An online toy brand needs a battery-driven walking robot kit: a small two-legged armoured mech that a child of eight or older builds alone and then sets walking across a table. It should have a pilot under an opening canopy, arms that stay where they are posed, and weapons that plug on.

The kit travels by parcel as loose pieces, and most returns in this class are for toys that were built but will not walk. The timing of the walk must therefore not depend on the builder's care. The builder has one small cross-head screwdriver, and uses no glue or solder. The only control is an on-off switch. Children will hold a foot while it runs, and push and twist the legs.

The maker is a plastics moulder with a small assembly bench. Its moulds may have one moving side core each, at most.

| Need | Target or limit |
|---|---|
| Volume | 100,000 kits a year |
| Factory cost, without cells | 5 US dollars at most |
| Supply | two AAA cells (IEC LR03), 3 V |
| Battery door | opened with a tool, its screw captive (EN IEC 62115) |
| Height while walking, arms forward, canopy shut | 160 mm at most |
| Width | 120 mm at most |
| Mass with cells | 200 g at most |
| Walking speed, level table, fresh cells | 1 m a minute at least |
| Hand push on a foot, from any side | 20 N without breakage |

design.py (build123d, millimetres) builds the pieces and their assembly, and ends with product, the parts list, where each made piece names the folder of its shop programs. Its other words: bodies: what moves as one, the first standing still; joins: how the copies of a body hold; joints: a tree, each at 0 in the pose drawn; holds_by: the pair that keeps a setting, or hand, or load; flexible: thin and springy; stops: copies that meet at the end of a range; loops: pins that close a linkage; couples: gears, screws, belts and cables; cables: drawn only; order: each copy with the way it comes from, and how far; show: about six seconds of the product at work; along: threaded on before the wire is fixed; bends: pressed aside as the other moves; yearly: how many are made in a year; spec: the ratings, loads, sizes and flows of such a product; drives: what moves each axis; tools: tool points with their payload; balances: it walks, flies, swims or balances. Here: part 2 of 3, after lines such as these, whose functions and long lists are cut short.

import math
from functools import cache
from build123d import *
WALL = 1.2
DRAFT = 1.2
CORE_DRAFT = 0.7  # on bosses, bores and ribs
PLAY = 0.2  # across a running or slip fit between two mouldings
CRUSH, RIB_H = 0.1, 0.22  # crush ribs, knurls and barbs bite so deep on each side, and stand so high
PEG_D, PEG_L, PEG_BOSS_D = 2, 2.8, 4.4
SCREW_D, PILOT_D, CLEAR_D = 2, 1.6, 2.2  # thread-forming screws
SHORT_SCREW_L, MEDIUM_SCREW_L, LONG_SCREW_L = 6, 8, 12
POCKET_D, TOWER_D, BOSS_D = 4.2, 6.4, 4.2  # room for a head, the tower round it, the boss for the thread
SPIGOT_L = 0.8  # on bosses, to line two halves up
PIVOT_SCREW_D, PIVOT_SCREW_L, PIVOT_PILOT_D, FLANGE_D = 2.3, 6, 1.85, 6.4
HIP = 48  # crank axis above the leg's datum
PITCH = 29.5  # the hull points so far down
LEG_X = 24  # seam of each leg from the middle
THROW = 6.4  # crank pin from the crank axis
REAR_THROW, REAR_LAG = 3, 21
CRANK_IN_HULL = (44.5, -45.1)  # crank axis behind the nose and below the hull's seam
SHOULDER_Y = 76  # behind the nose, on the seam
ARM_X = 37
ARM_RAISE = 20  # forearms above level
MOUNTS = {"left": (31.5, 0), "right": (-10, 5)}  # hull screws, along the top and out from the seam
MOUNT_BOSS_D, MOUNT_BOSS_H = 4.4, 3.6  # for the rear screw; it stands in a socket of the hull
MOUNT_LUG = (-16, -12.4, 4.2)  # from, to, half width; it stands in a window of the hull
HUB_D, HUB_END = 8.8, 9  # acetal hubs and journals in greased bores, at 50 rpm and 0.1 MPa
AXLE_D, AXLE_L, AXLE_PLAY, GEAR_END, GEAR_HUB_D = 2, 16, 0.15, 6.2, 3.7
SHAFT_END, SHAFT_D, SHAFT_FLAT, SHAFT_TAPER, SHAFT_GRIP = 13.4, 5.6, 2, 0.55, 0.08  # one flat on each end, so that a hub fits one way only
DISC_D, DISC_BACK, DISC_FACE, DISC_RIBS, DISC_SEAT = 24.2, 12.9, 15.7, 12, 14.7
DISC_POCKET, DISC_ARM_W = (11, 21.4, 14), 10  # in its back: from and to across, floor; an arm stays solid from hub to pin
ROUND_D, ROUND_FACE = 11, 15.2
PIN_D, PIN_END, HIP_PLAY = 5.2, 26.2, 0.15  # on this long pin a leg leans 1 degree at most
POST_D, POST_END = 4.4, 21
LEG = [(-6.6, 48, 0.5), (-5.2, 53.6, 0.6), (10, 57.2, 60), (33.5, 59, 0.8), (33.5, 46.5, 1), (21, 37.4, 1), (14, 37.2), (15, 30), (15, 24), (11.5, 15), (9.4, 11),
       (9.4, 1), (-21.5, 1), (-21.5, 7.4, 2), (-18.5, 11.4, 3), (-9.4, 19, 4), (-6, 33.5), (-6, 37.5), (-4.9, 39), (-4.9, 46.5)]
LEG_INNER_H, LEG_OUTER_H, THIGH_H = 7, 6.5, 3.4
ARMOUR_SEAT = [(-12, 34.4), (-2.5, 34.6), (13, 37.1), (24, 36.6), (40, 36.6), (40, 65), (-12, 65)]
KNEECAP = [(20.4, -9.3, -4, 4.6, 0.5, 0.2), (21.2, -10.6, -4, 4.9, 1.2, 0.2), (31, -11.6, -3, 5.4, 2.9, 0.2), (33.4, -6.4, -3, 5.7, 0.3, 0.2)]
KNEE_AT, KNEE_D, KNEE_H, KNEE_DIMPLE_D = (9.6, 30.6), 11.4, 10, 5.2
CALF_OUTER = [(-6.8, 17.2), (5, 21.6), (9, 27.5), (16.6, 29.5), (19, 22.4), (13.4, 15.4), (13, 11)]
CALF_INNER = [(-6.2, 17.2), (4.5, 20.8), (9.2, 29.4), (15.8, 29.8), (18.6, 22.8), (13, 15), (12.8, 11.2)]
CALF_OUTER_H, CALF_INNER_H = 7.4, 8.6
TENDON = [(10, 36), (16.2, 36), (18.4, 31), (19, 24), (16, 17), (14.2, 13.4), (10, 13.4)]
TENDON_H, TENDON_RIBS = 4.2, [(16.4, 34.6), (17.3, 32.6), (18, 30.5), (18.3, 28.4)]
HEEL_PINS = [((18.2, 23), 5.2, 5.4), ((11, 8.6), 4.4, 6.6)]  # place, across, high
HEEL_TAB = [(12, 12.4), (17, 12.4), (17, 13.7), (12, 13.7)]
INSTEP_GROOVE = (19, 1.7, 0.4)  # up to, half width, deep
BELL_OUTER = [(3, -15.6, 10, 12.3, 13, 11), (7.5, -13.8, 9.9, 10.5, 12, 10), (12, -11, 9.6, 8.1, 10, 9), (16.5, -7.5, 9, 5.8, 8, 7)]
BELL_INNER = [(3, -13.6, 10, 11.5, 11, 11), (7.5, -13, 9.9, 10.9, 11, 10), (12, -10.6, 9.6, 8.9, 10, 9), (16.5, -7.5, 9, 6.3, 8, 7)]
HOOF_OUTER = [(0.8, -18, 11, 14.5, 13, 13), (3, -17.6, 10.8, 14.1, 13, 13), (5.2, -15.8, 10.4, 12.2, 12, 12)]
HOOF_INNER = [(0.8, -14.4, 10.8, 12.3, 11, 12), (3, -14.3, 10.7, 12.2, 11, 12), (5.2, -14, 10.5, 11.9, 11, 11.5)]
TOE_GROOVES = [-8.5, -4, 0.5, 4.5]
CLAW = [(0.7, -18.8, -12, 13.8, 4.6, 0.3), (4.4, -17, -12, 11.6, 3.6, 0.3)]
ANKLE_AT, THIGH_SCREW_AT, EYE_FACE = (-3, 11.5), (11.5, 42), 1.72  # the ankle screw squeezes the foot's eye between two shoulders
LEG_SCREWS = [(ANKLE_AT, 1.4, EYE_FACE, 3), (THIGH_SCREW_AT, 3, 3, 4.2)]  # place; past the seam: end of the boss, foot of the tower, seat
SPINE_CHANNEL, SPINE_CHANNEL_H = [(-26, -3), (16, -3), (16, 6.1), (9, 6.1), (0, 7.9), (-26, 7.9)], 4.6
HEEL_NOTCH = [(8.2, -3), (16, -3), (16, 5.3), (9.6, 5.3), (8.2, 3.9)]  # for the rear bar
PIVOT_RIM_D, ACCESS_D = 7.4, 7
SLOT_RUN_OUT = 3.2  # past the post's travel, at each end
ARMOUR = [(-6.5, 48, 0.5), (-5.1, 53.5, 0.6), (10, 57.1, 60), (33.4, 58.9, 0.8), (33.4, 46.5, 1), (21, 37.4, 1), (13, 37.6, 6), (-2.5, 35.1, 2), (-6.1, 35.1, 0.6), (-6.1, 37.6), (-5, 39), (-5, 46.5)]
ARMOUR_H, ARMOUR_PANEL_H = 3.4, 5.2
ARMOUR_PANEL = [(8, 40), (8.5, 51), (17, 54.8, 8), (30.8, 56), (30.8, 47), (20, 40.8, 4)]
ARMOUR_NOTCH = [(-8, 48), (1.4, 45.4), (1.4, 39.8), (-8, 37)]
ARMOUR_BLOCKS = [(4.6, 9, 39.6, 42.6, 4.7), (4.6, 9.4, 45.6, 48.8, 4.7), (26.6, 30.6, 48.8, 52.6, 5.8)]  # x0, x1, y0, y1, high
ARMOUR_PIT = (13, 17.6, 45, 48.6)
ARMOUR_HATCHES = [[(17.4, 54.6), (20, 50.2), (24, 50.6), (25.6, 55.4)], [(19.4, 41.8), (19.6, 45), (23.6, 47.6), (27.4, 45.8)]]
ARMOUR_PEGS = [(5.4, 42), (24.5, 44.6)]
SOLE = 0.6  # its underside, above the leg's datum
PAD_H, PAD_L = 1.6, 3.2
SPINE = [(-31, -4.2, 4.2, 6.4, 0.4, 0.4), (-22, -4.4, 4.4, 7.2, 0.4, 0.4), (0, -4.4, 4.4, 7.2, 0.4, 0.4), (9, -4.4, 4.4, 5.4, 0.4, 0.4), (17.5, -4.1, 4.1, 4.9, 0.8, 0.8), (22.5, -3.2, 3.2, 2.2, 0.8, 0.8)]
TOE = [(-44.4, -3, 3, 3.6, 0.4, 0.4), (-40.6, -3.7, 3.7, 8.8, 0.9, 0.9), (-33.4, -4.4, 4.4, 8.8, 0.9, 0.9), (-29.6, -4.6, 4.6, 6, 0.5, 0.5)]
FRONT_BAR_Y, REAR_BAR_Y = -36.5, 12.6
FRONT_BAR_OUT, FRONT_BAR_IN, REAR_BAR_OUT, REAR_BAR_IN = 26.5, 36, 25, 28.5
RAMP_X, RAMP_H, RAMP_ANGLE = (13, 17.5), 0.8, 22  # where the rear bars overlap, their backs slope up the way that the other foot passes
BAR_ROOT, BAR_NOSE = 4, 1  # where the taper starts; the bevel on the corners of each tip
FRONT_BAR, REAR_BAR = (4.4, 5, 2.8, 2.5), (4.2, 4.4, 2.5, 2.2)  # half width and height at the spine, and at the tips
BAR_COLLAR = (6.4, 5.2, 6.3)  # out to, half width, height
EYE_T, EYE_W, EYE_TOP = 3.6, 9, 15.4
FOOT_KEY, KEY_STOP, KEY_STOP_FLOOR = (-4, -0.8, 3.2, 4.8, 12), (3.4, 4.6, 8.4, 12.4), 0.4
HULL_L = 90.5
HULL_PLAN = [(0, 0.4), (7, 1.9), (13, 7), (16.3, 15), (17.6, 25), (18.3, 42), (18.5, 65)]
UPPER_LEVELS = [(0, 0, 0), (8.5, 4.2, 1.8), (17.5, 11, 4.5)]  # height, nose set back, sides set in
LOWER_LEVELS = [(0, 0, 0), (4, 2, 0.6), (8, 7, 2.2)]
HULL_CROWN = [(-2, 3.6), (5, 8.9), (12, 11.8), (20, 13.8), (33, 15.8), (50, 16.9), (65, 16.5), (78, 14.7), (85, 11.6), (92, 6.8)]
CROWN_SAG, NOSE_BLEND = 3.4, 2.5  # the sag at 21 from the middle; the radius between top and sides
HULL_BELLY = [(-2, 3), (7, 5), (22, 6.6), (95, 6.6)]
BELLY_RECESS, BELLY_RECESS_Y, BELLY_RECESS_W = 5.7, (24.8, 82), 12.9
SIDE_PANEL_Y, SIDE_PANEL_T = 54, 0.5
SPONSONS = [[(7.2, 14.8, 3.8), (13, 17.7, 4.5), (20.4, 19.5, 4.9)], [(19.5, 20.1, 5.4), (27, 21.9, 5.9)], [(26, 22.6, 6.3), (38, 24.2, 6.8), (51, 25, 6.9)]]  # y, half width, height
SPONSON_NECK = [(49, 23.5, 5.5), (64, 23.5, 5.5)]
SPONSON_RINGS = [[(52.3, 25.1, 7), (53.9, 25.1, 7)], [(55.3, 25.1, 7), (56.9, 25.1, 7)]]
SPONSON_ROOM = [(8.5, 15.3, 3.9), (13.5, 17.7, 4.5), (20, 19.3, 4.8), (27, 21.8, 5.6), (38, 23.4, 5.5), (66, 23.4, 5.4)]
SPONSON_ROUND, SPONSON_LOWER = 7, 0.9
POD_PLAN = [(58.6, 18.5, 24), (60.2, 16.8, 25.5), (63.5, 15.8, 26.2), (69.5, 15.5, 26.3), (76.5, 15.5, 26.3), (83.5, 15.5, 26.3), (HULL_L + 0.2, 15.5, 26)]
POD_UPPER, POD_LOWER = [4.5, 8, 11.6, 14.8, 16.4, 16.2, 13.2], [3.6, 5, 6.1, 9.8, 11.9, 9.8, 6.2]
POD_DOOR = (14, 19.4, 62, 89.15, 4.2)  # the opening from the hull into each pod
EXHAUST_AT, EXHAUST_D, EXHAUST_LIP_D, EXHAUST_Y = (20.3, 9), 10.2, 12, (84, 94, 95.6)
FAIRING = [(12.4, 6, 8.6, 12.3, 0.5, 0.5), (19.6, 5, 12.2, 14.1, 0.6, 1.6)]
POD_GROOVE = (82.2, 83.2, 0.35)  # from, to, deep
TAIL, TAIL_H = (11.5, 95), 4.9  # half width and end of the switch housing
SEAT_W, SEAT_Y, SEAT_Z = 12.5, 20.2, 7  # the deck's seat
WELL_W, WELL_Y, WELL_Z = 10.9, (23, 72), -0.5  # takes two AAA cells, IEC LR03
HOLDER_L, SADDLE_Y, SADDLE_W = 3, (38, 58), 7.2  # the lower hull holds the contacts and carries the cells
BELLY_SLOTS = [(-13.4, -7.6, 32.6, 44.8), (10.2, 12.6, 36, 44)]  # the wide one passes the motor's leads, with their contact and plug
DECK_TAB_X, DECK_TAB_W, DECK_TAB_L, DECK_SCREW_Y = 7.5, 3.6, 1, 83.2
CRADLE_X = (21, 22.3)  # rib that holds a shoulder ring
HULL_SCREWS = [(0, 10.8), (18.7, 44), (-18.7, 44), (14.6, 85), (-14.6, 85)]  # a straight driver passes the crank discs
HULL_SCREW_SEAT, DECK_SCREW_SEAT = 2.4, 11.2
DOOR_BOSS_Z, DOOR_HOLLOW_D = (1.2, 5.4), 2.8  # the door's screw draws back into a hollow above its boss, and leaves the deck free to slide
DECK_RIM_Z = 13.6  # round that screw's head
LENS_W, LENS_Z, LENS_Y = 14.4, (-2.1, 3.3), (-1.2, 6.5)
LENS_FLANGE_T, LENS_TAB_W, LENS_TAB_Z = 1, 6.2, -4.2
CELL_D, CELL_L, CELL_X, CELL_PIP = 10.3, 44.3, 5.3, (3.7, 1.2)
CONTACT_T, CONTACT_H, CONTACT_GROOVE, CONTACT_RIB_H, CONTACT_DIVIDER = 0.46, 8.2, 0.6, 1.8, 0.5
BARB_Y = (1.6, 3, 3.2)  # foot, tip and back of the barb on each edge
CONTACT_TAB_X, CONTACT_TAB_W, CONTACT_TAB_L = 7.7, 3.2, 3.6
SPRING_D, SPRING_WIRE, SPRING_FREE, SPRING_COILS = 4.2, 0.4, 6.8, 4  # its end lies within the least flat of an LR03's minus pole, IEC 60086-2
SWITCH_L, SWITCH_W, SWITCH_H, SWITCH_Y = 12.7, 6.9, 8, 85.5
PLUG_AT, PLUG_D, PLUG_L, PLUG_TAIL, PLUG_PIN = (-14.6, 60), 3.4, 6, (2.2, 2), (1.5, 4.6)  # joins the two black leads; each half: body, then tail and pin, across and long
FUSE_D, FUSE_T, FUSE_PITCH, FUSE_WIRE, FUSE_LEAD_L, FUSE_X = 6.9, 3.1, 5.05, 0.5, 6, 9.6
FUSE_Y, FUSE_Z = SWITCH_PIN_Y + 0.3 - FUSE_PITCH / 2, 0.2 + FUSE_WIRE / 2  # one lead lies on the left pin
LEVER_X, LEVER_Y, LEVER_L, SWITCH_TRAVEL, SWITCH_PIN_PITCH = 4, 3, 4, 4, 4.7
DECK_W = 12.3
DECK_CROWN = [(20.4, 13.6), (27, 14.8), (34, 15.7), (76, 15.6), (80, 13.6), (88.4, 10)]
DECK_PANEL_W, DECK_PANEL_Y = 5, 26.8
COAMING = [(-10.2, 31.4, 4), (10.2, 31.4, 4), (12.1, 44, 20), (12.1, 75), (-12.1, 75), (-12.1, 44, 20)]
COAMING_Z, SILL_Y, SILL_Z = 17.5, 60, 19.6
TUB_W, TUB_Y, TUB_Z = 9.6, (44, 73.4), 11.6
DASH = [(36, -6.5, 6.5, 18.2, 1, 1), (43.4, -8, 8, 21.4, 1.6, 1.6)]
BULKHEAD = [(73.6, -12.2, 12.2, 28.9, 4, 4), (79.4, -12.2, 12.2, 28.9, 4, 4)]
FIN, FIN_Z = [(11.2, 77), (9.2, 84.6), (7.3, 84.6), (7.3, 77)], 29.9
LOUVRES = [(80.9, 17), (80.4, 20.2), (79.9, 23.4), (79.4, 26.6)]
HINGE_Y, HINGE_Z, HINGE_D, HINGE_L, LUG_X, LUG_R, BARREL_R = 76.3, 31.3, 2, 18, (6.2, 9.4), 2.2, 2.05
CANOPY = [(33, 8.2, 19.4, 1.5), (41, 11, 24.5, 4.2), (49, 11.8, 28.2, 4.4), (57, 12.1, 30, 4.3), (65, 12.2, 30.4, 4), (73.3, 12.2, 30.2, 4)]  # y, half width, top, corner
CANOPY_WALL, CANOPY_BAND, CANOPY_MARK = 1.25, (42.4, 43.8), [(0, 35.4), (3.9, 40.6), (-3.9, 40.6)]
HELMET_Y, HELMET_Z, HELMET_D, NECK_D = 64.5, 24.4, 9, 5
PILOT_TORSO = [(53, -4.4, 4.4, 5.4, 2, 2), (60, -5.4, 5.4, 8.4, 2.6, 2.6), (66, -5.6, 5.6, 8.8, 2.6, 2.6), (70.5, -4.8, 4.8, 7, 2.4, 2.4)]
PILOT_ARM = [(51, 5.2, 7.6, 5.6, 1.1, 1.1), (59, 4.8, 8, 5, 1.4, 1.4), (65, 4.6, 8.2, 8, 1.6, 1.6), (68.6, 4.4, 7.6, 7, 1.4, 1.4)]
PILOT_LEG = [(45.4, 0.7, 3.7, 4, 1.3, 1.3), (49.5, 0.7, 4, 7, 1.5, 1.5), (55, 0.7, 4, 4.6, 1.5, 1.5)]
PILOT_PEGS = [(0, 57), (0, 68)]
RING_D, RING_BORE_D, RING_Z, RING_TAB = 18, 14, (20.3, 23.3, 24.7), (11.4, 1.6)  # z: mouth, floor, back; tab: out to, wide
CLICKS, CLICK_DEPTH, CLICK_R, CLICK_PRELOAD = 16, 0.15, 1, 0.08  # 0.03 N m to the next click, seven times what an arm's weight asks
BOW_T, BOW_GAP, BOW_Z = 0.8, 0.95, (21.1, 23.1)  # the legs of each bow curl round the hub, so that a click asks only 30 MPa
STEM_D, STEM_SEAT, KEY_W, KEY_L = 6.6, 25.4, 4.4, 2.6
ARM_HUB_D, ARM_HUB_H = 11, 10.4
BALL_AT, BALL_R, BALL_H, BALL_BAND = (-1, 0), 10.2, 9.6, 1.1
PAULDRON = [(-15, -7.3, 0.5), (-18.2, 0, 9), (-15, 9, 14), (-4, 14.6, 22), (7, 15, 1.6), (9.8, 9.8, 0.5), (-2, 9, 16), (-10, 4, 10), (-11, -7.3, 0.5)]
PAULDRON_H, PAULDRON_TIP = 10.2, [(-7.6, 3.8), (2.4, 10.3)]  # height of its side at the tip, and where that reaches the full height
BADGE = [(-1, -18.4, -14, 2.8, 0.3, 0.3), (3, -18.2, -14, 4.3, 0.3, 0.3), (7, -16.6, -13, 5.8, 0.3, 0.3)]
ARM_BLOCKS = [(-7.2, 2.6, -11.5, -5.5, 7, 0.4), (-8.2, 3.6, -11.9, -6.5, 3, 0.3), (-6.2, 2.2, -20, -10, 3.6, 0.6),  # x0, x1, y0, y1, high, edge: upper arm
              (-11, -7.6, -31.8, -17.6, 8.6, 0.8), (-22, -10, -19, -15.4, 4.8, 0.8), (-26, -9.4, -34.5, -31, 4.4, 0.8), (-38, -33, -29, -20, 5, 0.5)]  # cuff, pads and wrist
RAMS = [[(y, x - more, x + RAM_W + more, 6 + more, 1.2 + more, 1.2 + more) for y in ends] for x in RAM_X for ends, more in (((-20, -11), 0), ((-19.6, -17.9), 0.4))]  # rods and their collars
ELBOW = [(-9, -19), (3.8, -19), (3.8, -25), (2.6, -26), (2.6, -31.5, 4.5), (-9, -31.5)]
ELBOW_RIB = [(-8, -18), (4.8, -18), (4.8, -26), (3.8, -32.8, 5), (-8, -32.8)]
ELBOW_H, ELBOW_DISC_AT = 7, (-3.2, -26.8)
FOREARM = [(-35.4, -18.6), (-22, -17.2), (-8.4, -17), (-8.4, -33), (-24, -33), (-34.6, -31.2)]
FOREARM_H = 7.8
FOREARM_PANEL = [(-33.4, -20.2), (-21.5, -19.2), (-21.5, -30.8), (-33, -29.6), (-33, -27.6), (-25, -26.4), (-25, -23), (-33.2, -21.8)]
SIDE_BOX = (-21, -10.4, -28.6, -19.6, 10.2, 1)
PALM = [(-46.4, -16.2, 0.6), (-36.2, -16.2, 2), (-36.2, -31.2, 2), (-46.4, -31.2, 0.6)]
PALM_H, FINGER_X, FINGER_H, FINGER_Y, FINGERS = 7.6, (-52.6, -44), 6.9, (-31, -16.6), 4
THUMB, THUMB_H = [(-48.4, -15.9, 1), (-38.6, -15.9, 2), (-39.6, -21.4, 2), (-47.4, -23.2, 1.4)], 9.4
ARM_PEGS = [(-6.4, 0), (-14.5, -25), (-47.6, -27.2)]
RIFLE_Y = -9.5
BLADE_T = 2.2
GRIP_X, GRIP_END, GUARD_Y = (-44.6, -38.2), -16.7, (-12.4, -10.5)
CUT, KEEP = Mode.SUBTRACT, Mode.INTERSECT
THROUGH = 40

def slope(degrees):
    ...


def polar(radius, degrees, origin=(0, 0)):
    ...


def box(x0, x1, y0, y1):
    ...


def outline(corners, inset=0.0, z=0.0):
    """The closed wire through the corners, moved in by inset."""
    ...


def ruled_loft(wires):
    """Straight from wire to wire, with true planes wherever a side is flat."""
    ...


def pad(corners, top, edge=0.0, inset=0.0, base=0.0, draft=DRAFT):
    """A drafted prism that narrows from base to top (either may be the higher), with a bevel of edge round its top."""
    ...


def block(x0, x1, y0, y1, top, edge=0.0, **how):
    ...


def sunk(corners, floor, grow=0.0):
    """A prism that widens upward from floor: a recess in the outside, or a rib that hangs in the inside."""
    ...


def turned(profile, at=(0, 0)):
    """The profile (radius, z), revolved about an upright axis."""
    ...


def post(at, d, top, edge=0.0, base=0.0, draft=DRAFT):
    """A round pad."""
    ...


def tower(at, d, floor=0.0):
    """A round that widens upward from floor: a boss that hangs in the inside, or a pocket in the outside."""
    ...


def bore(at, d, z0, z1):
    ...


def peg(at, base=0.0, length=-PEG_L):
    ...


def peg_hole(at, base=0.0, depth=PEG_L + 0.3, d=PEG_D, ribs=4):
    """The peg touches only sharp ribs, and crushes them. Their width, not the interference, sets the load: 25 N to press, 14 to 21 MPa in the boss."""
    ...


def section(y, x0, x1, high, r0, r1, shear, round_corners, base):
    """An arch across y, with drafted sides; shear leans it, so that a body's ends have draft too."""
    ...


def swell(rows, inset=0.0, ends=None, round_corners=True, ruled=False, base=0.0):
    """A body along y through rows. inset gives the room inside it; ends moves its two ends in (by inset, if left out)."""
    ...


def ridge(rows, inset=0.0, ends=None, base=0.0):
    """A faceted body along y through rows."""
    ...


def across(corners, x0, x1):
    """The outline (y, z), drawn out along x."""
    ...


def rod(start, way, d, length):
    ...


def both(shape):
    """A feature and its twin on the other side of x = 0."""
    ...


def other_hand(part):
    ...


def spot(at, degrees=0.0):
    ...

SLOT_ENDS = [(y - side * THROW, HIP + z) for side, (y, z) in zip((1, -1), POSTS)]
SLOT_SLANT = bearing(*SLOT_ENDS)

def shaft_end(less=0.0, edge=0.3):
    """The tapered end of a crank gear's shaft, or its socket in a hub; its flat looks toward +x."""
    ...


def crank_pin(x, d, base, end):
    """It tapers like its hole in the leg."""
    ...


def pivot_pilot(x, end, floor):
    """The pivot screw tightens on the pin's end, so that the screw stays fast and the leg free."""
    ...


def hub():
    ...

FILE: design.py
def make_crank_disc():
    """Its back lies just off the case, and bears on it when a leg is wrenched sideways."""
    inner, outer, floor = DISC_POCKET
    r = FLANGE_D / 2
    with BuildPart() as pocket:
        add(post((0, 0), outer, floor, base=DISC_BACK))
        add([tower((0, 0), inner, DISC_BACK), sunk(box(0, DISC_D, -DISC_ARM_W / 2, DISC_ARM_W / 2), DISC_BACK)], mode=CUT)
        add([spot((0, 0), turn) * sunk(box(0, DISC_D, -WALL / 2, WALL / 2), DISC_BACK) for turn in (90, 180, 270)], mode=CUT)
    with BuildPart() as disc:
        add([post((0, 0), DISC_D, DISC_FACE, 0.3, DISC_BACK), hub()])
        add([pocket.part, post((0, 0), DISC_D - 4.4, DISC_FACE - 0.4, base=DISC_FACE)], mode=CUT)
        add([spot((0, 0), 360 * (k + 0.5) / DISC_RIBS) * pad([(3, -0.45), (10.2, -0.8), (10.2, 0.8), (3, 0.45)], DISC_FACE, base=DISC_FACE - 0.5, draft=20) for k in range(DISC_RIBS)])
        add([post((THROW, 0), PIVOT_RIM_D, LEG_X - LEG_INNER_H - PLAY, base=DISC_FACE - 0.5), crank_pin(THROW, PIN_D, DISC_FACE, PIN_END)])  # the leg runs against the collar
        add(turned([(0, DISC_SEAT), (r + 0.05, DISC_SEAT), (r + 0.3, DISC_SEAT + 0.3), (r + 0.34, LEG_X - LEG_INNER_H), (0, LEG_X - LEG_INNER_H)]), mode=CUT)
        add([bore((0, 0), CLEAR_D, HUB_END, DISC_FACE), shaft_end(SHAFT_GRIP, 0), pivot_pilot(THROW, PIN_END, DISC_FACE)], mode=CUT)
    return disc.part


def make_rear_eccentric():
    """The flat turns it, and the leg keeps it on the shaft."""
    with BuildPart() as eccentric:
        add([post((0, 0), ROUND_D, ROUND_FACE, base=DISC_BACK), hub(), crank_pin(REAR_THROW, POST_D, ROUND_FACE, POST_END)])
        add([shaft_end(SHAFT_GRIP, 0), pivot_pilot(REAR_THROW, POST_END, POST_END - PIVOT_SCREW_L - 0.6)], mode=CUT)
    return eccentric.part


# ---- Legs and feet


def slot(d, floor=0.0):
    """The guide for the rear post, or the rim or opening round it."""
    r, length = d / 2, math.dist(*SLOT_ENDS) + SLOT_RUN_OUT
    corners = [(x, y, r - 0.01) for x, y in box(-r - SLOT_RUN_OUT, length + r, -r, r)]
    return spot(SLOT_ENDS[0], SLOT_SLANT) * sunk(corners, floor)


def leg_skin(high, calf, calf_high, bell, hoof):
    with BuildPart() as skin:
        add(pad(LEG, high, 0.4))
        add([ridge(KNEECAP), pad(calf, calf_high, 0.5), pad(TENDON, TENDON_H, 0.4), pad(HEEL_TAB, 5.6)])
        add([post(at, 1.9, TENDON_H + 0.5, 0.3) for at in TENDON_RIBS])
        for at, d, top in HEEL_PINS:
            add(post(at, d, top, 0.3))
            add(tower(at, d - 2, top - 0.5), mode=CUT)
        add(swell(bell))
        add(swell(hoof, 0.35, ends=(0.15, 0.15)))
        add(swell(hoof) - [sunk(box(x - 0.4, x + 0.4, 0, 6), 0) for x in TOE_GROOVES])
        top, half, deep = INSTEP_GROOVE
        add(block(-25, -5, SPINE_CHANNEL[-1][1] - 1, top, half) - pad(LEG, high, inset=deep, draft=-CORE_DRAFT), mode=CUT)
    return skin.part


def leg_room(high, calf, calf_high, bell):
    with BuildPart() as room:
        add(pad([corner[:2] for corner in LEG], high - WALL, inset=WALL))
        add([pad(calf, min(calf_high, high + 0.9) - WALL, inset=WALL + 0.2), swell(bell, WALL + 0.1, ends=(-0.5, 1)), ridge(KNEECAP[1:3], WALL, ends=(0.6, 0.4))])
        add(sunk(HEEL_NOTCH, SPINE_CHANNEL_H - 0.5, WALL), mode=CUT)
    return room.part


@cache
def leg_inner():
    """The shell next to the gearbox, which hangs on the crank pin and the rear post."""
    rim, sleeve = LEG_X - POST_END + PLAY, LEG_X - PIN_END + PLAY
    with BuildPart() as room:
        add(leg_room(LEG_INNER_H, CALF_INNER, CALF_INNER_H, BELL_INNER))
        add([tower((0, HIP), PIVOT_RIM_D + 0.6), slot(PIVOT_RIM_D, rim)], mode=CUT)
        add([tower(at, TOWER_D, foot) for at, _, foot, _ in LEG_SCREWS], mode=CUT)
    with BuildPart() as shell:
        add(leg_skin(LEG_INNER_H, CALF_INNER, CALF_INNER_H, BELL_INNER, HOOF_INNER))
        add([room.part, pad(SPINE_CHANNEL, SPINE_CHANNEL_H), pad(HEEL_NOTCH, 15, draft=-CORE_DRAFT, inset=0.1)], mode=CUT)
        add(post((0, HIP), PIVOT_RIM_D, sleeve, draft=CORE_DRAFT))
        add([tower((0, HIP), PIN_D + HIP_PLAY, sleeve - PLAY), slot(POST_D + PLAY, rim - PLAY)], mode=CUT)
        for at, _, _, seat in LEG_SCREWS:
            add([tower(at, POCKET_D, seat), bore(at, CLEAR_D, 0, LEG_INNER_H)], mode=CUT)
    return shell.part


@cache
def leg_outer():
    """The shell under the armour, with openings for the two pivot screws."""
    with BuildPart() as room:
        add(leg_room(LEG_OUTER_H, CALF_OUTER, CALF_OUTER_H, BELL_OUTER))
        add(post(KNEE_AT, KNEE_D - 3 * WALL, KNEE_H - 0.8 - WALL))
        add(sunk(ARMOUR_SEAT, THIGH_H - WALL, WALL), mode=CUT)
        add([tower(at, PEG_BOSS_D, 0.3) for at in ARMOUR_PEGS], mode=CUT)
        add(sunk(box(*KEY_STOP), KEY_STOP_FLOOR), mode=CUT)  # keeps the other leg's foot out
        add([tower(ANKLE_AT, BOSS_D + 0.2), tower(THIGH_SCREW_AT, BOSS_D + 0.2), tower(ANKLE_AT, TOWER_D - 0.4, EYE_FACE)], mode=CUT)
    with BuildPart() as shell:
        add(leg_skin(LEG_OUTER_H, CALF_OUTER, CALF_OUTER_H, BELL_OUTER, HOOF_OUTER))
        add([post(KNEE_AT, KNEE_D + 0.4, KNEE_H, 0.9), ridge(CLAW)])
        add([tower(KNEE_AT, KNEE_DIMPLE_D, KNEE_H - 0.8), sunk(ARMOUR_SEAT, THIGH_H)], mode=CUT)
        add([room.part, pad(SPINE_CHANNEL, SPINE_CHANNEL_H), pad(HEEL_NOTCH, 15, draft=-CORE_DRAFT, inset=0.1)], mode=CUT)
        add([tower((0, HIP), ACCESS_D), slot(ACCESS_D)], mode=CUT)
        add([peg_hole(at, THIGH_H, -THIGH_H) for at in ARMOUR_PEGS], mode=CUT)
        for at, reach, _, seat in LEG_SCREWS:
            add(post(at, BOSS_D + 0.2, -reach, 0.3, draft=CORE_DRAFT))
            add(bore(at, PILOT_D, -reach, SHORT_SCREW_L + 0.6 - seat), mode=CUT)
    return shell.part


def make_left_leg_outer():
    return leg_outer()


def make_left_leg_inner():
    return other_hand(leg_inner())


def make_right_leg_outer():
    return other_hand(leg_outer())


def make_right_leg_inner():
    return leg_inner()


@cache
def make_left_armour():
    with BuildPart() as room:
        add([pad([corner[:2] for corner in ARMOUR], ARMOUR_H - 1.2, 0.6, inset=1.2), pad(ARMOUR_PANEL, ARMOUR_PANEL_H - 1.8, inset=1.8)])
        add([sunk(ARMOUR_NOTCH, 0.8, 1), *[tower(at, PEG_D + 1) for at in ARMOUR_PEGS]], mode=CUT)
    with BuildPart() as armour:
        add([pad(ARMOUR, ARMOUR_H, 0.9), pad(ARMOUR_PANEL, ARMOUR_PANEL_H, 1.4, base=ARMOUR_H - 0.2)])
        add([block(*size, 0.4, base=ARMOUR_H - 0.2) for size in ARMOUR_BLOCKS])
        add([pad(ARMOUR_NOTCH, ARMOUR_H - 1.5, base=ARMOUR_H + 0.1, inset=-0.7, draft=25), block(*ARMOUR_PIT, ARMOUR_PANEL_H - 0.8, base=ARMOUR_PANEL_H + 0.1, draft=30)], mode=CUT)
        for hatch in ARMOUR_HATCHES:
            add(sunk(hatch, ARMOUR_PANEL_H - 0.4) - pad(hatch, THROUGH + 9, inset=0.5, draft=0), mode=CUT)
        add(room.part, mode=CUT)
        add([peg(at) for at in ARMOUR_PEGS])
    return armour.part


def make_right_armour():
    return other_hand(make_left_armour())


def crossbar(y, reach_in, reach_out, size, inset=0.0):
    root_w, root_h, tip_w, tip_h = size
    root, tip = (-root_w, root_w, root_h, 1.7, 1.7), (-tip_w, tip_w, tip_h, 1, 1)
    nose = (BAR_NOSE - tip_w, tip_w - BAR_NOSE, tip_h - 0.1, 1, 1)
    rows = [(-reach_in, *nose), (BAR_NOSE - reach_in, *tip), (-BAR_ROOT, *root), (BAR_ROOT, *root), (reach_out - BAR_NOSE, *tip), (reach_out, *nose)]
    return spot((0, y), -90) * (ridge(rows[1:-1], inset, ends=(0.6, 0.6)) if inset else ridge(rows))


def ramp():
    """What is taken off the back of the inner rear bar."""
    root_w, root_h, tip_w, _ = REAR_BAR
    wires = []
    for x, high in ((RAMP_X[0], root_h), (RAMP_X[1], RAMP_H), (REAR_BAR_IN + 1, RAMP_H)):
        back = root_w + (tip_w - root_w) * (x - BAR_ROOT) / (REAR_BAR_IN - BAR_NOSE - BAR_ROOT)
        corners = [(back + 1, high - slope(RAMP_ANGLE)), (back - 10, high + 10 * slope(RAMP_ANGLE)), (back + 1, 10)]
        wires.append(Wire.make_polygon([(-x, REAR_BAR_Y + y, z) for y, z in corners]))
    return ruled_loft(wires)


def sole_pad(y, reach, half, front, base):
    """Under the inner tip of a bar, from front to the bar's back."""
    corners = [(0, half - BAR_NOSE), (BAR_NOSE, half), (PAD_L, half), (PAD_L, front), (BAR_NOSE, front), (0, max(front, BAR_NOSE - half))]
    return pad([(x - reach, y + dy) for x, dy in corners if (x, dy) != (BAR_NOSE, 0)], -PAD_H, 0.2, 0.3, base)


@cache
def make_left_foot():
    bars = [(FRONT_BAR_Y, FRONT_BAR_IN, FRONT_BAR_OUT, FRONT_BAR), (REAR_BAR_Y, REAR_BAR_IN, REAR_BAR_OUT, REAR_BAR)]
    reach, half, high = BAR_COLLAR
    with BuildPart() as foot:
        add([ridge(SPINE), ridge(TOE), *[crossbar(*bar) for bar in bars]])
        add(spot((0, FRONT_BAR_Y), -90) * swell([(y, -half, half, high, 4.6, 4.6) for y in (-reach, reach)]))
        add(block(-EYE_T / 2, EYE_T / 2, ANKLE_AT[0] - EYE_W / 2, ANKLE_AT[0] + EYE_W / 2, EYE_TOP - SOLE, 0.6, base=4, draft=CORE_DRAFT))
        add(block(*FOOT_KEY, 0.3, base=4, draft=CORE_DRAFT))
        rear_room = crossbar(*bars[1], WALL) & block(-RAMP_X[0] - 1, THROUGH, 0, THROUGH, THROUGH)
        add([ridge(SPINE[:-1], WALL, ends=(-0.5, 0)), ridge(TOE, WALL + 0.1, ends=(1.8, 0.5)), crossbar(*bars[0], WALL), rear_room, ramp()], mode=CUT)
        add([sole_pad(FRONT_BAR_Y, FRONT_BAR_IN, FRONT_BAR[2], -FRONT_BAR[2], FRONT_BAR[3] - 0.95), sole_pad(REAR_BAR_Y, REAR_BAR_IN, REAR_BAR[2], 0, 0.3)])
        add(eye_hole(), mode=CUT)
    return foot.part


def eye_hole(length=2 * EYE_T):
    return rod((-EYE_T, ANKLE_AT[0], ANKLE_AT[1] - SOLE), (1, 0, 0), BOSS_D + 0.2 + PLAY, length)


def make_right_foot():
    return other_hand(make_left_foot())


# ---- Hull


def fuselage(levels, inset=0.0):
    """The hull's middle body, lofted up from its plan."""
    beam, wires = HULL_PLAN[-1][0], []
    for z, back, side in levels:
        half = [(x * (1 - (side + inset) / beam), y + (back + inset) * (1 - y / HULL_PLAN[-1][1])) for x, y in HULL_PLAN]
        half.append((half[-1][0], HULL_L - max(inset, -0.1) - z * slope(DRAFT)))
        points = [(-x, y, z) for x, y in half[:0:-1]] + [(x, y, z) for x, y in half]
        wires.append(Wire([Edge.make_spline(points), Edge.make_line(points[-1], points[0])]))
    return Solid.make_loft(wires)


def crown(line, drop=0.0):
    """All that lies under a cambered top, whose middle follows the line (y, z)."""
    wires = []
    for y, z in line:
        left, top, right = ((x, y, z - drop - CROWN_SAG * (x != 0)) for x in (-21, 0, 21))
        wires.append(Wire([Edge.make_three_point_arc(left, top, right), *Wire.make_polygon([right, (21, y, -6), (-21, y, -6), left], close=False).edges()]))
    return Solid.make_loft(wires)


def belly(drop=0.0):
    return across([(HULL_BELLY[0][0], -1), *[(y, z - drop, 20) if 0 < y < HULL_L else (y, z - drop) for y, z in HULL_BELLY], (HULL_BELLY[-1][0], -1)], -30, 30)


def sponson(rows, squash, inset=0.0, ruled=False):
    return swell([(y, -half, half, high * squash, SPONSON_ROUND, SPONSON_ROUND) for y, half, high in rows], inset, ruled=ruled)

def pods(heights, corners, inset=0.0):
    rows = [(*plan, high, *corners) for plan, high in zip(POD_PLAN, heights)]
    if not inset:
        return both(swell(rows))
    return [*both(swell([(y, x0 + 0.5, *rest) for y, x0, *rest in rows[1:]], inset, ends=(0.5, inset + 0.1))), *both(block(*POD_DOOR))]


def exhaust(d, y0, y1):
    """A round along y, a little flatter below its widest line."""
    (x, z), r = EXHAUST_AT, d / 2
    wires = []
    for y, lean in ((y0, 1), (y1, -1)):
        left, top, right, bottom = ((x + dx, y + lean * dz * slope(DRAFT), z + dz) for dx, dz in ((-r, 0), (0, 0.98 * r), (r, 0), (0, -0.94 * r)))
        wires.append(Wire([Edge.make_three_point_arc(left, top, right), Edge.make_three_point_arc(right, bottom, left)]))
    return Solid.make_loft(wires, ruled=True)


def exhaust_root():
    """Where an exhaust leaves its pod; its rear face overhangs a little, as the core forms it."""
    (x, z), r = EXHAUST_AT, EXHAUST_D / 2 + 0.2
    return ruled_loft([section(y, x - r - 0.2, x + r + 0.2, z + r, r, r, slope(DRAFT), True, 0) for y in (EXHAUST_Y[0], HULL_L + 0.3)])


def tail(inset=0.0):
    return pad(box(-TAIL[0], TAIL[0], SWITCH_Y - 4, TAIL[1]), TAIL_H - inset, 0 if inset else 0.4, inset)


def hull_ribs(hand):
    """In both halves: cradles for the shoulder rings, nests for the switch and the plug, and stops for the flange of the lens."""
    x, y = hand * PLUG_AT[0], PLUG_AT[1]
    forks = [sunk(box(x - 3, x + 3, y + way * (PLUG_L + 0.3), y + way * (PLUG_L + 1.3)), 0) for way in (1, -1)]
    nest = [sunk(box(SWITCH_L / 2 + 0.1, SWITCH_L / 2 + 1.3, SWITCH_Y - 1, TAIL[1]), 0), sunk(box(1.6, 3.1, SWITCH_Y - 1.3, SWITCH_Y - 0.1), 0)]
    cradle = sunk(box(*CRADLE_X, SHOULDER_Y - 20, HULL_L), 0)
    jamb = sunk(box(LENS_W / 2 + 0.3, LENS_W / 2 + 1.5, 1, LENS_Y[1] - 1.15), 0)
    return [twin for rib in (cradle, jamb, *nest) for twin in both(rib)] + [sunk(box(-0.6, 0.6, LENS_Y[1] + 0.1, HULL_SCREWS[0][1]), 0), *forks]


def hull_notches(hand, lens_high):
    ring = rod((RING_Z[0] - 0.3, SHOULDER_Y, 0), (1, 0, 0), RING_D + 0.2, RING_Z[2] - RING_Z[0] + 0.35)
    stem = rod((RING_Z[2] - 1, SHOULDER_Y, 0), (1, 0, 0), STEM_D + 0.4, 5)
    tabs = block(CRADLE_X[0] - 0.5, CRADLE_X[1] + 0.5, SHOULDER_Y - RING_TAB[0] - 0.2, SHOULDER_Y + RING_TAB[0] + 0.2, RING_TAB[1] / 2 + 0.05)
    lever = (LEVER_X + SWITCH_TRAVEL + 1) / 2
    lens = block(-LENS_W / 2, LENS_W / 2, -2, LENS_Y[1] - 0.2, lens_high, 0.4)
    plug = rod((hand * PLUG_AT[0], PLUG_AT[1] - PLUG_L - PLUG_TAIL[1], 0), (0, 1, 0), PLUG_TAIL[0] + PLAY, 2 * (PLUG_L + PLUG_TAIL[1]))
    return [*both(ring), *both(stem), *both(tabs), plug, lens, block(-lever, lever, TAIL[1] - 2, TAIL[1] + 1, LEVER_Y / 2 + 0.4)]


def pod_groove():
    y0, y1, deep = POD_GROOVE
    _, x0, x1 = POD_PLAN[-2]
    return sunk(box(x0 + 1.5, x1 + 1, y0, y1), 0) - swell([(y, x0, x1, POD_UPPER[-2], 5.3, 4.6) for y in (y0 - 2, y1 + 2)], deep)


def make_upper_hull():
    """An open frame round the cells, which carries no wire."""
    seat, well = box(-SEAT_W, SEAT_W, SEAT_Y, HULL_L + 2), box(-WELL_W, WELL_W, *WELL_Y)
    (boss_end, mouth), r = DOOR_BOSS_Z, DOOR_HOLLOW_D / 2
    hollow = [(x, y, r - 0.01) for x, y in box(-r, r, DECK_SCREW_Y - r, DECK_SCREW_Y + r + DECK_TAB_L + PLAY)]
    with BuildPart() as room:
        add([fuselage(UPPER_LEVELS, WALL + 0.2) & crown(HULL_CROWN, WALL + 0.1), sponson(SPONSON_ROOM, 1, WALL, True), *pods(POD_UPPER, (5.3, 4.6), WALL), tail(WALL)])
        add([sunk(seat, SEAT_Z - WALL, WALL), *both(sunk(box(WELL_W, WELL_W + 0.3 + WALL, WELL_Y[0] + HOLDER_L + 0.5, WELL_Y[1] - HOLDER_L - 0.5), 0)), *hull_ribs(1)], mode=CUT)
        add([*[tower(at, BOSS_D) for at in HULL_SCREWS], tower((0, DECK_SCREW_Y), BOSS_D, boss_end), sunk(hollow, mouth - WALL, WALL)], mode=CUT)
    with BuildPart() as hull:
        add(fuselage(UPPER_LEVELS) & crown(HULL_CROWN))
        fillet(hull.edges().sort_by(SortBy.LENGTH).filter_by(lambda edge: edge.length > HULL_L / 2 and edge.center().Z > 1), NOSE_BLEND)
        add(fuselage(UPPER_LEVELS, -SIDE_PANEL_T) & crown(HULL_CROWN, 0.3) & pad(box(-30, 30, SIDE_PANEL_Y, HULL_L - 4), 18))
        add([*[sponson(rows, 1) for rows in (*SPONSONS, SPONSON_NECK, *SPONSON_RINGS)], *pods(POD_UPPER, (5.3, 4.6))])
        add([*both(exhaust_root()), *both(exhaust(EXHAUST_D, HULL_L, EXHAUST_Y[1] + 0.5)), *both(exhaust(EXHAUST_LIP_D, *EXHAUST_Y[1:])), *both(ridge(FAIRING)), tail()])
        pipe = swell([(y, EXHAUST_AT[0] - 3.7, EXHAUST_AT[0] + 3.7, EXHAUST_AT[1] + 3.4, 3.4, 3.4) for y in (HULL_L + 0.8, EXHAUST_Y[1] - 0.3)])
        add([room.part, *both(pipe), *both(pod_groove()), sunk(seat, SEAT_Z)], mode=CUT)
        add([pad(well, SEAT_Z + 0.5, inset=-0.3, base=-1, draft=CORE_DRAFT), sunk(hollow, mouth)], mode=CUT)
        add([post(at, BOSS_D, -SPIGOT_L, 0.2, draft=0) for at in HULL_SCREWS])
        add([*hull_notches(1, LENS_Z[1]), *[bore(at, PILOT_D, -SPIGOT_L, 4.4) for at in HULL_SCREWS], bore((0, DECK_SCREW_Y), PILOT_D, boss_end - 0.2, SEAT_Z),
             *both(block(DECK_TAB_X - DECK_TAB_W / 2 - 0.2, DECK_TAB_X + DECK_TAB_W / 2 + 0.2, SEAT_Y - 2.6, SEAT_Y + 0.6, SEAT_Z + 1.5))], mode=CUT)
    return hull.part


def mount_places():
    """The screws into the gearbox's left and right half, in the hull's coordinates: x, y and the seat of the head."""
    (rear, _), (front, out) = MOUNTS["left"], MOUNTS["right"]
    return [(0, CRANK_IN_HULL[0] + rear, WALL + MOUNT_BOSS_H - BELLY_RECESS), (-out, CRANK_IN_HULL[0] + front, WALL - BELLY_RECESS)]


def cell_cradle():
    """On the lower hull's floor: saddles for the cells, and at each end a holder, open upward, that takes its contacts with their leads on."""
    def rib(x0, x1, y0, y1, top):
        return sunk(box(x0, x1, y0, y1), -top, (WELL_Z - top) * slope(CORE_DRAFT))

    def groove(x0, x1, y, way):
        lip = y + way * (CONTACT_GROOVE + 1)
        return [rib(x0, x1, y - way * 0.5, lip, WELL_Z), rib(x0, x1, y + way * CONTACT_GROOVE, lip, WELL_Z + CONTACT_RIB_H)]

    top, out = SEAT_Z - WALL - PLAY, WELL_W + WALL
    ribs = [rib(-SADDLE_W, SADDLE_W, y - WALL / 2, y + WALL / 2, WELL_Z) for y in SADDLE_Y]
    for y, way in zip(WELL_Y, (1, -1)):
        ribs.append(rib(-out, out, y - way * WALL, y, top))
        ribs += [twin for side in (rib(WELL_W, out, y - way * WALL, y + way * HOLDER_L, top), *groove(WELL_W - 1.2, WELL_W + 0.5, y, way)) for twin in both(side)]
    return [*ribs, rib(-CONTACT_DIVIDER, CONTACT_DIVIDER, WELL_Y[1] - 1.1, WELL_Y[1] + 0.5, top), *groove(-1.3, 1.3, WELL_Y[1], -1)]


def make_lower_hull():
    """Built belly up, so that its x runs to the robot's right. It carries the cells, their contacts, the switch and all leads."""
    (y0, y1), half = BELLY_RECESS_Y, BELLY_RECESS_W
    recess = [(-half, y0, 8), (half, y0, 8), (half, y1, 11.5), (-half, y1, 11.5)]
    socket_at, socket_floor = mount_places()[0][:2], BELLY_RECESS - MOUNT_BOSS_H
    lug = box(-MOUNT_LUG[2], MOUNT_LUG[2], *[CRANK_IN_HULL[0] + x for x in MOUNT_LUG[:2]])
    cradle = Part() + cell_cradle()
    with BuildPart() as room:
        add([fuselage(LOWER_LEVELS, WALL + 0.2) & belly(WALL), sponson(SPONSON_ROOM, SPONSON_LOWER, WALL, True), *pods(POD_LOWER, (3, 1.8), WALL), tail(WALL)])
        add([sunk(recess, BELLY_RECESS - WALL, WALL), *hull_ribs(-1), *[tower(at, TOWER_D) for at in HULL_SCREWS], tower(socket_at, MOUNT_BOSS_D + PLAY + 2 * WALL, socket_floor - WALL)], mode=CUT)
        add([cradle, sunk(box(-FUSE_X - 2, 2 - FUSE_X, FUSE_Y - WALL / 2, FUSE_Y + WALL / 2), FUSE_T / 2 - FUSE_Z)], mode=CUT)  # the fuse rests on a rib
    with BuildPart() as hull:
        add(fuselage(LOWER_LEVELS) & belly())
        add([*[sponson(rows, SPONSON_LOWER) for rows in (*SPONSONS, SPONSON_NECK, *SPONSON_RINGS)], *pods(POD_LOWER, (3, 1.8)), tail()])
        add([room.part, sunk(recess, BELLY_RECESS)], mode=CUT)
        add(cradle & block(-THROUGH, THROUGH, 0, HULL_L, -THROUGH, draft=0))
        add([*hull_notches(-1, -LENS_Z[0]), *[tower(at, POCKET_D, HULL_SCREW_SEAT) for at in HULL_SCREWS], *[bore(at, CLEAR_D, 0, 3) for at in HULL_SCREWS], *[bore(at, BOSS_D + PLAY, 0, SPIGOT_L) for at in HULL_SCREWS]], mode=CUT)
        add([tower(socket_at, MOUNT_BOSS_D + PLAY, socket_floor), *[bore((-x, y), CLEAR_D, -z - 0.2, BELLY_RECESS) for x, y, z in mount_places()]], mode=CUT)
        add([sunk(lug, BELLY_RECESS - WALL - 0.2, PLAY / 2), *[sunk(box(-x1, -x0, y0, y1), BELLY_RECESS - WALL - 0.2) for x0, x1, y0, y1 in BELLY_SLOTS],
             sunk(box(-LENS_TAB_W / 2, LENS_TAB_W / 2, LENS_Y[1] - LENS_FLANGE_T - PLAY, LENS_Y[1] - 0.1), 1, PLAY / 2)], mode=CUT)
    return hull.part


def make_nose_lens():
    """Built pointing up, from its back."""
    half, deep, high = (LENS_W - PLAY) / 2, LENS_Y[1] - LENS_Y[0], (LENS_Z[1] - LENS_Z[0] - PLAY) / 2
    rows = [(f * high, -half + side, half - side, deep - back, 3, 3) for f, side, back in ((-1, 0.6, 1.5), (-0.66, 0.1, 0.4), (0, 0, 0), (0.66, 0.1, 0.4), (1, 0.6, 1.5))]
    with BuildPart() as lens:
        add([swell(rows), block(-half - 1.4, half + 1.4, -1.6, 1.6, LENS_FLANGE_T), block(-LENS_TAB_W / 2, LENS_TAB_W / 2, LENS_TAB_Z - sum(LENS_Z) / 2, 0, LENS_FLANGE_T)])
        add(swell(rows[1:-1], 1.2, ends=(0.3, 0.3)), mode=CUT)
    return lens.part


# ---- Deck (which is the battery door), canopy and pilot


def hinge_hole(d, x0, x1):
    return rod((x0, HINGE_Y, HINGE_Z), (x1 - x0, 0, 0), d, abs(x1 - x0))


def make_deck():
    plan, tub = box(-DECK_W, DECK_W, DECK_CROWN[0][0], DECK_CROWN[-1][0]), box(-TUB_W, TUB_W, *TUB_Y)
    line = [(DECK_CROWN[0][0] - 1, DECK_CROWN[0][1] - 0.2), *DECK_CROWN[1:3], (48, 15.9), (62, 15.9), *DECK_CROWN[3:-1], (DECK_CROWN[-1][0] + 1, DECK_CROWN[-1][1] - 0.5)]
    low, top, sill, screw_at = SEAT_Z + 2, 24, DECK_W - 0.4, (0, DECK_SCREW_Y)
    with BuildPart() as room:
        add([pad(plan, top, inset=1.2, base=SEAT_Z) & crown(line, 1.8), swell(BULKHEAD, WALL, base=SEAT_Z), swell(DASH, WALL + 0.4, base=SEAT_Z),
             pad(COAMING, COAMING_Z - WALL, inset=WALL + 0.2, base=SEAT_Z)])
        add([sunk(box(-DECK_W, DECK_W, TUB_Y[0] - 1.2, TUB_Y[1] + 1.5), TUB_Z - 1.2), tower(screw_at, DOOR_HOLLOW_D + 2 * WALL, SEAT_Z), *[tower(at, PEG_BOSS_D, TUB_Z - 2.8) for at in PILOT_PEGS]], mode=CUT)
        add(sunk(box(-0.5, 0.5, SEAT_Y, WELL_Y[0] + 1.2), WELL_Z + CONTACT_H + 0.1), mode=CUT)  # rib that keeps the bridge contact down
    with BuildPart() as deck:
        add(pad(plan, top, base=SEAT_Z) & crown(line))
        add(sunk(box(-DECK_PANEL_W, DECK_PANEL_W, 10, DECK_PANEL_Y), low) - crown(line, 0.6), mode=CUT)
        add(block(-DECK_PANEL_W, DECK_PANEL_W, DECK_PANEL_Y + 0.1, 33, top, base=low) & crown(line, -0.4))
        add([pad(COAMING, COAMING_Z, base=low), swell(DASH, base=low), swell(BULKHEAD, base=low),
             ridge([(y, -sill, sill, z, 0.2, 0.2) for y, z in ((SILL_Y - 3.4, COAMING_Z - 0.2), (SILL_Y, SILL_Z), (75, SILL_Z))], base=low)])
        add([*both(pad(FIN, FIN_Z, base=low, draft=CORE_DRAFT)), *[block(-8, 8, 78, y + 0.4, z, base=low) for y, z in LOUVRES],
             *both(spot((0, HINGE_Y), -90) * swell([(x, -LUG_R, LUG_R, HINGE_Z + LUG_R, LUG_R, LUG_R) for x in LUG_X], base=HINGE_Z - 4.4)),
             *both(block(DECK_TAB_X - DECK_TAB_W / 2, DECK_TAB_X + DECK_TAB_W / 2, SEAT_Y - DECK_TAB_L, SEAT_Y + 1, SEAT_Z + 1.4, 0.3, base=SEAT_Z))])
        add(post(screw_at, TOWER_D, DECK_RIM_Z, 0.3, low))
        add([room.part, sunk(tub, TUB_Z)], mode=CUT)
        # The screw is wound through the narrow hole once; then its waist turns free in it, and its thread keeps it in the deck.
        add([tower(screw_at, POCKET_D, DECK_SCREW_SEAT), bore(screw_at, PILOT_D, SEAT_Z, DECK_SCREW_SEAT), post(screw_at, DOOR_HOLLOW_D, DECK_SCREW_SEAT - WALL, base=SEAT_Z)], mode=CUT)
        add([hinge_hole(HINGE_D, -DECK_W, DECK_W), *[peg_hole(at, TUB_Z, -3) for at in PILOT_PEGS]], mode=CUT)
    return deck.part


def make_canopy():
    rows = [(y, -half, half, top, corner, corner) for y, half, top, corner in CANOPY]
    r, rear, reach = BARREL_R, CANOPY[-1][0], LUG_X[0] - 0.2
    barrel = [(rear - 2.4, HINGE_Z - 2.7), (rear - 0.1, HINGE_Z - 2.7), (rear, HINGE_Z - r - 0.1), (HINGE_Y + r, HINGE_Z - r - 0.1, r - 0.1), (HINGE_Y + r, HINGE_Z + r, r - 0.1), (HINGE_Y - r, HINGE_Z + r, r - 0.1), (HINGE_Y - r, HINGE_Z - 0.1), (rear - 2.4, HINGE_Z - 1.3)]
    proud = swell(rows, -0.3, ends=(0.5, 0.5), base=COAMING_Z)
    with BuildPart() as canopy:
        add(swell(rows, base=COAMING_Z))
        add(proud & (pad(CANOPY_MARK, 27, base=COAMING_Z + 1) - sunk(CANOPY_MARK, COAMING_Z, -0.9)))
        add(proud & block(-15, 15, *CANOPY_BAND, 30, base=COAMING_Z, draft=CORE_DRAFT))
        add(swell(rows, CANOPY_WALL, ends=(CANOPY_WALL, -1), base=COAMING_Z), mode=CUT)
        add(across([(SILL_Y - 3.4, COAMING_Z - 1), (SILL_Y - 3.4, COAMING_Z), (SILL_Y - 0.1, SILL_Z + 0.1), (80, SILL_Z + 0.1), (80, COAMING_Z - 1)], -15, 15), mode=CUT)
        add(across(barrel, -reach, reach))
        add(hinge_hole(HINGE_D + AXLE_PLAY, -8, 8), mode=CUT)
    return canopy.part


def make_pilot():
    """Built on the cockpit's floor."""
    collar = HELMET_Z - TUB_Z - 3
    with BuildPart() as pilot:
        add([swell(PILOT_TORSO), *both(swell(PILOT_ARM)), *both(swell(PILOT_LEG)), post((0, HELMET_Y), NECK_D + 1.6, collar, base=6)])
        add(post((0, HELMET_Y), NECK_D, collar + 2.8, 0.3, collar, draft=0))
        add((swell(PILOT_TORSO, WALL) + post((0, HELMET_Y), NECK_D - 2, collar + 1.6)) - [tower(at, PEG_D + 1) for at in PILOT_PEGS], mode=CUT)
        add([peg(at) for at in PILOT_PEGS])
    return pilot.part


def make_helmet():
    r, neck = HELMET_D / 2, NECK_D / 2
    with BuildPart() as helmet:
        with BuildSketch(Plane.XZ):
            with BuildLine():
                RadiusArc((r, 0), (1, r - 0.1), -r)
                Polyline((1, r - 0.1), (0, r - 0.1), (0, r - 1.6), (neck - 1.2, r - 1.6), (neck - 0.3, 1.4), (neck - 0.2, -3), (r - 1, -3), (r - 0.35, -1.4), (r - 0.3, 0), (r, 0))
            make_face()
        revolve(axis=Axis.Z)
        add(peg_hole((0, 0), -3, 3, NECK_D, 6), mode=CUT)
    return helmet.part


# ---- Contacts: flat, with y up from the floor of their grooves


def barbed_edge(wall, way):
    """From the floor up, just clear of a side of the holder that lies toward way; its barb bites into that side."""
    foot, tip, back = BARB_Y
    free, bite = wall - way * 0.05, wall + way * (CRUSH + tip * slope(CORE_DRAFT))
    return [(free, 0, 0.4), (free, foot), (bite, tip), (free, back), (free, CONTACT_H, 1.5)]


def contact_outline(bridge):
    """The bridge, or the single contact with its solder tab."""
    if bridge:
        return barbed_edge(WELL_W, 1) + barbed_edge(-WELL_W, -1)[::-1]
    x0, x1 = CONTACT_TAB_X - CONTACT_TAB_W / 2, CONTACT_TAB_X + CONTACT_TAB_W / 2
    return [(x0, 0), (x0, -CONTACT_TAB_L, 0.8), (x1, -CONTACT_TAB_L, 0.8), (x1, 0), *barbed_edge(WELL_W, 1), *barbed_edge(CONTACT_DIVIDER, -1)[::-1]]


LEAD_HOLE = ((CONTACT_TAB_X, CONTACT_TAB_W / 2 - CONTACT_TAB_L), 1)
SPRING_L = WELL_Y[1] - WELL_Y[0] - 2 * CONTACT_T - CELL_L


def make_bridge_contact():
    with BuildPart() as contact:
        extrude(Face(outline(contact_outline(True))), CONTACT_T, dir=(0, 0, 1))
    return contact.part


def make_end_contact():
    with BuildPart() as contact:
        extrude(Face(outline(contact_outline(False))), CONTACT_T, dir=(0, 0, 1))
        with Locations(LEAD_HOLE[0]):
            Hole(LEAD_HOLE[1] / 2)
    return contact.part


def make_contact_spring():
    with BuildPart() as spring:
        with BuildSketch():
            Circle(SPRING_D / 2)
            Circle(SPRING_D / 2 - SPRING_WIRE, mode=CUT)
        extrude(amount=SPRING_L)
    return spring.part


# ---- Shoulders, arms and weapons

CLICK_AT = RING_BORE_D / 2 + CLICK_DEPTH - CLICK_R


def make_shoulder_ring():
    mouth, floor, back = RING_Z
    with BuildPart() as ring:
        add([post((0, 0), RING_D, back, 0.4, mouth, CORE_DRAFT), block(-RING_TAB[0], RING_TAB[0], -RING_TAB[1] / 2, RING_TAB[1] / 2, floor, base=mouth, draft=0)])
        add([bore((0, 0), RING_BORE_D, mouth, floor), bore((0, 0), STEM_D + PLAY, floor, back)], mode=CUT)
        add([bore(polar(CLICK_AT, 360 * k / CLICKS), 2 * CLICK_R, mouth, floor) for k in range(CLICKS)], mode=CUT)
    return ring.part


def make_shoulder_pivot():
    (low, high), face = BOW_Z, ARM_X - ARM_HUB_H
    legs, bows = (STEM_D / 2 + k * (BOW_GAP + BOW_T) for k in (1, 2))  # their outer radii
    with BuildPart() as pivot:
        with BuildSketch(Plane.XY.offset(low)):
            Circle(bows)
            with PolarLocations(CLICK_AT + CLICK_PRELOAD, 2, 90):
                Circle(CLICK_R)
            Circle(bows - BOW_T, mode=CUT)
            Circle(legs)
            Rectangle(2 * bows - BOW_T, BOW_GAP + 2 * BOW_T)  # folds
            Circle(legs - BOW_T, mode=CUT)
            Rectangle(RING_D, BOW_GAP, mode=CUT)
            Circle(STEM_D / 2)
            Rectangle(1, 2 * legs - BOW_T)  # stalks
        extrude(amount=high - low)
        add(post((0, 0), STEM_D, face, 0.2, high, CORE_DRAFT))
        add(block(-KEY_W / 2, KEY_W / 2, -KEY_W / 2, KEY_W / 2, face + KEY_L, 0.3, base=face, draft=0))
        add([post((0, 0), POCKET_D + 0.1, STEM_SEAT, base=low, draft=CORE_DRAFT), bore((0, 0), CLEAR_D, low, face + KEY_L)], mode=CUT)
    return pivot.part


def dome(inset=0.0):
    r, high, (x, y) = BALL_R - inset, BALL_H - inset, BALL_AT
    arc = Edge.make_bezier((x + r, y, 0), (x + r - 0.2, y, 0.52 * high), (x + 0.6 * r, y, high - 0.25), (x + 1, y, high))
    profile = Wire([arc, *Wire.make_polygon([(x + 1, y, high), (x, y, high), (x, y, 0), (x + r, y, 0)], close=False).edges()])
    return Solid.revolve(Face(profile), 360, Axis((x, y, 0), (0, 0, 1))).rotate(Axis((x, y, 0), (0, 0, 1)), -90)


def pauldron(inset=0.0):
    (y0, z0), (y1, z1) = PAULDRON_TIP
    taper = across([(y0, z0 - 1.15 * inset), (y1, z1 - 1.15 * inset), (y1, 20), (y0, 20)], -30, 0)
    return (pad(PAULDRON, PAULDRON_H - inset, 0.6, inset) if inset else pad(PAULDRON, PAULDRON_H, 1.3)) - taper


def fingers():
    (x0, x1), (low, high) = FINGER_X, FINGER_Y
    pitch = (high - low) / FINGERS
    steps = [(low + (k + f) * pitch, groove) for k in range(FINGERS) for f, groove in ((0, 0.3), (0.09, 0), (0.91, 0))] + [(high, 0.3)]
    return ridge([(y, x0 + groove, x1, FINGER_H - groove, 2.6, 0.2) for y, groove in steps])


@cache
def arm_skin():
    band = [(y, BALL_AT[0] - BALL_R - 0.5, BALL_AT[0] + BALL_R + 0.5, BALL_H + 0.5, BALL_R + 0.2, BALL_R + 0.2) for y in (-BALL_BAND, BALL_BAND)]
    with BuildPart() as skin:
        add([dome(), swell(band), pauldron(), ridge(BADGE)])
        add([*[block(*size) for size in ARM_BLOCKS], *[swell(rows) for rows in RAMS], pad(ELBOW, ELBOW_H, 0.5), pad(ELBOW_RIB, 3, 0.3), pad(FOREARM, FOREARM_H, 1.3), pad(PALM, PALM_H, 1.4), fingers()])
        add([post(ELBOW_DISC_AT, 8, ELBOW_H + 0.5, 0.2, ELBOW_H - 1), post(ELBOW_DISC_AT, 5.2, ELBOW_H + 1.3, 0.3, ELBOW_H - 1)])
    return skin.part


@cache
def arm_room(side_box):
    upper, cuff = ARM_BLOCKS[0], ARM_BLOCKS[3]
    with BuildPart() as room:
        add([dome(WALL), pauldron(WALL) - tower(BALL_AT, 2 * BALL_R - 0.5), block(*upper[:3], -3, upper[4] - WALL, inset=WALL), block(-4.8, 0.8, -22, -8, 2.3)])
        add([pad(ELBOW, ELBOW_H - WALL, inset=WALL), block(-14, -5, cuff[2] + 2, cuff[3] - 3, ELBOW_H - WALL - 0.2), pad(FOREARM, FOREARM_H - WALL, 0.7, WALL)])
        add([pad(PALM, PALM_H - WALL, 0.7, WALL), block(FINGER_X[0] + 1.7, PALM[0][0], FINGER_Y[0] + 1.4, FINGER_Y[1] - 1.4, FINGER_H - 1.8, 1.4)])
        if side_box:
            add(block(*SIDE_BOX[:4], SIDE_BOX[4] - WALL, inset=WALL + 0.2))
        add([tower(at, PEG_BOSS_D) for at in ARM_PEGS], mode=CUT)
    return room.part


def forearm_covers():
    return [block(*SIDE_BOX, base=FOREARM_H - 2), pad(FOREARM_PANEL, FOREARM_H + 0.4, base=FOREARM_H - 1.6)]


def grip_slit(rifle):
    """The opening in a fist; the right one also takes the rifle's trigger guard."""
    (x0, x1), end, guard = GRIP_X, RIFLE_Y + GRIP_END, RIFLE_Y + GUARD_Y[0] - 0.2
    x0, x1 = x0 - PLAY / 2, x1 + PLAY / 2
    front = [(-60, -14), (-60, guard), (x0, guard)] if rifle else [(x0, -14)]
    return pad([*front, (x0, end), (x1, end), (x1, -14)], (BLADE_T + PLAY) / 2, draft=0)


@cache
def arm_inner():
    floor = ARM_HUB_H - KEY_L
    with BuildPart() as shell:
        add([arm_skin(), *forearm_covers(), pad(THUMB, THUMB_H, 1.6), post((0, 0), ARM_HUB_D, ARM_HUB_H, 0.3, 6)])
        add(arm_room(True) - [tower((0, 0), BOSS_D, 2), tower((0, 0), ARM_HUB_D - 2.6, floor - WALL)], mode=CUT)
        socket = spot((0, 0), PITCH + ARM_RAISE) * block(-KEY_W / 2, KEY_W / 2, -KEY_W / 2, KEY_W / 2, ARM_HUB_H, inset=-0.04, base=floor, draft=0)
        add([socket, bore((0, 0), PILOT_D, 2, floor), *[peg_hole(at) for at in ARM_PEGS]], mode=CUT)
    return shell.part


def make_left_arm_inner():
    return other_hand(arm_inner() - grip_slit(False))
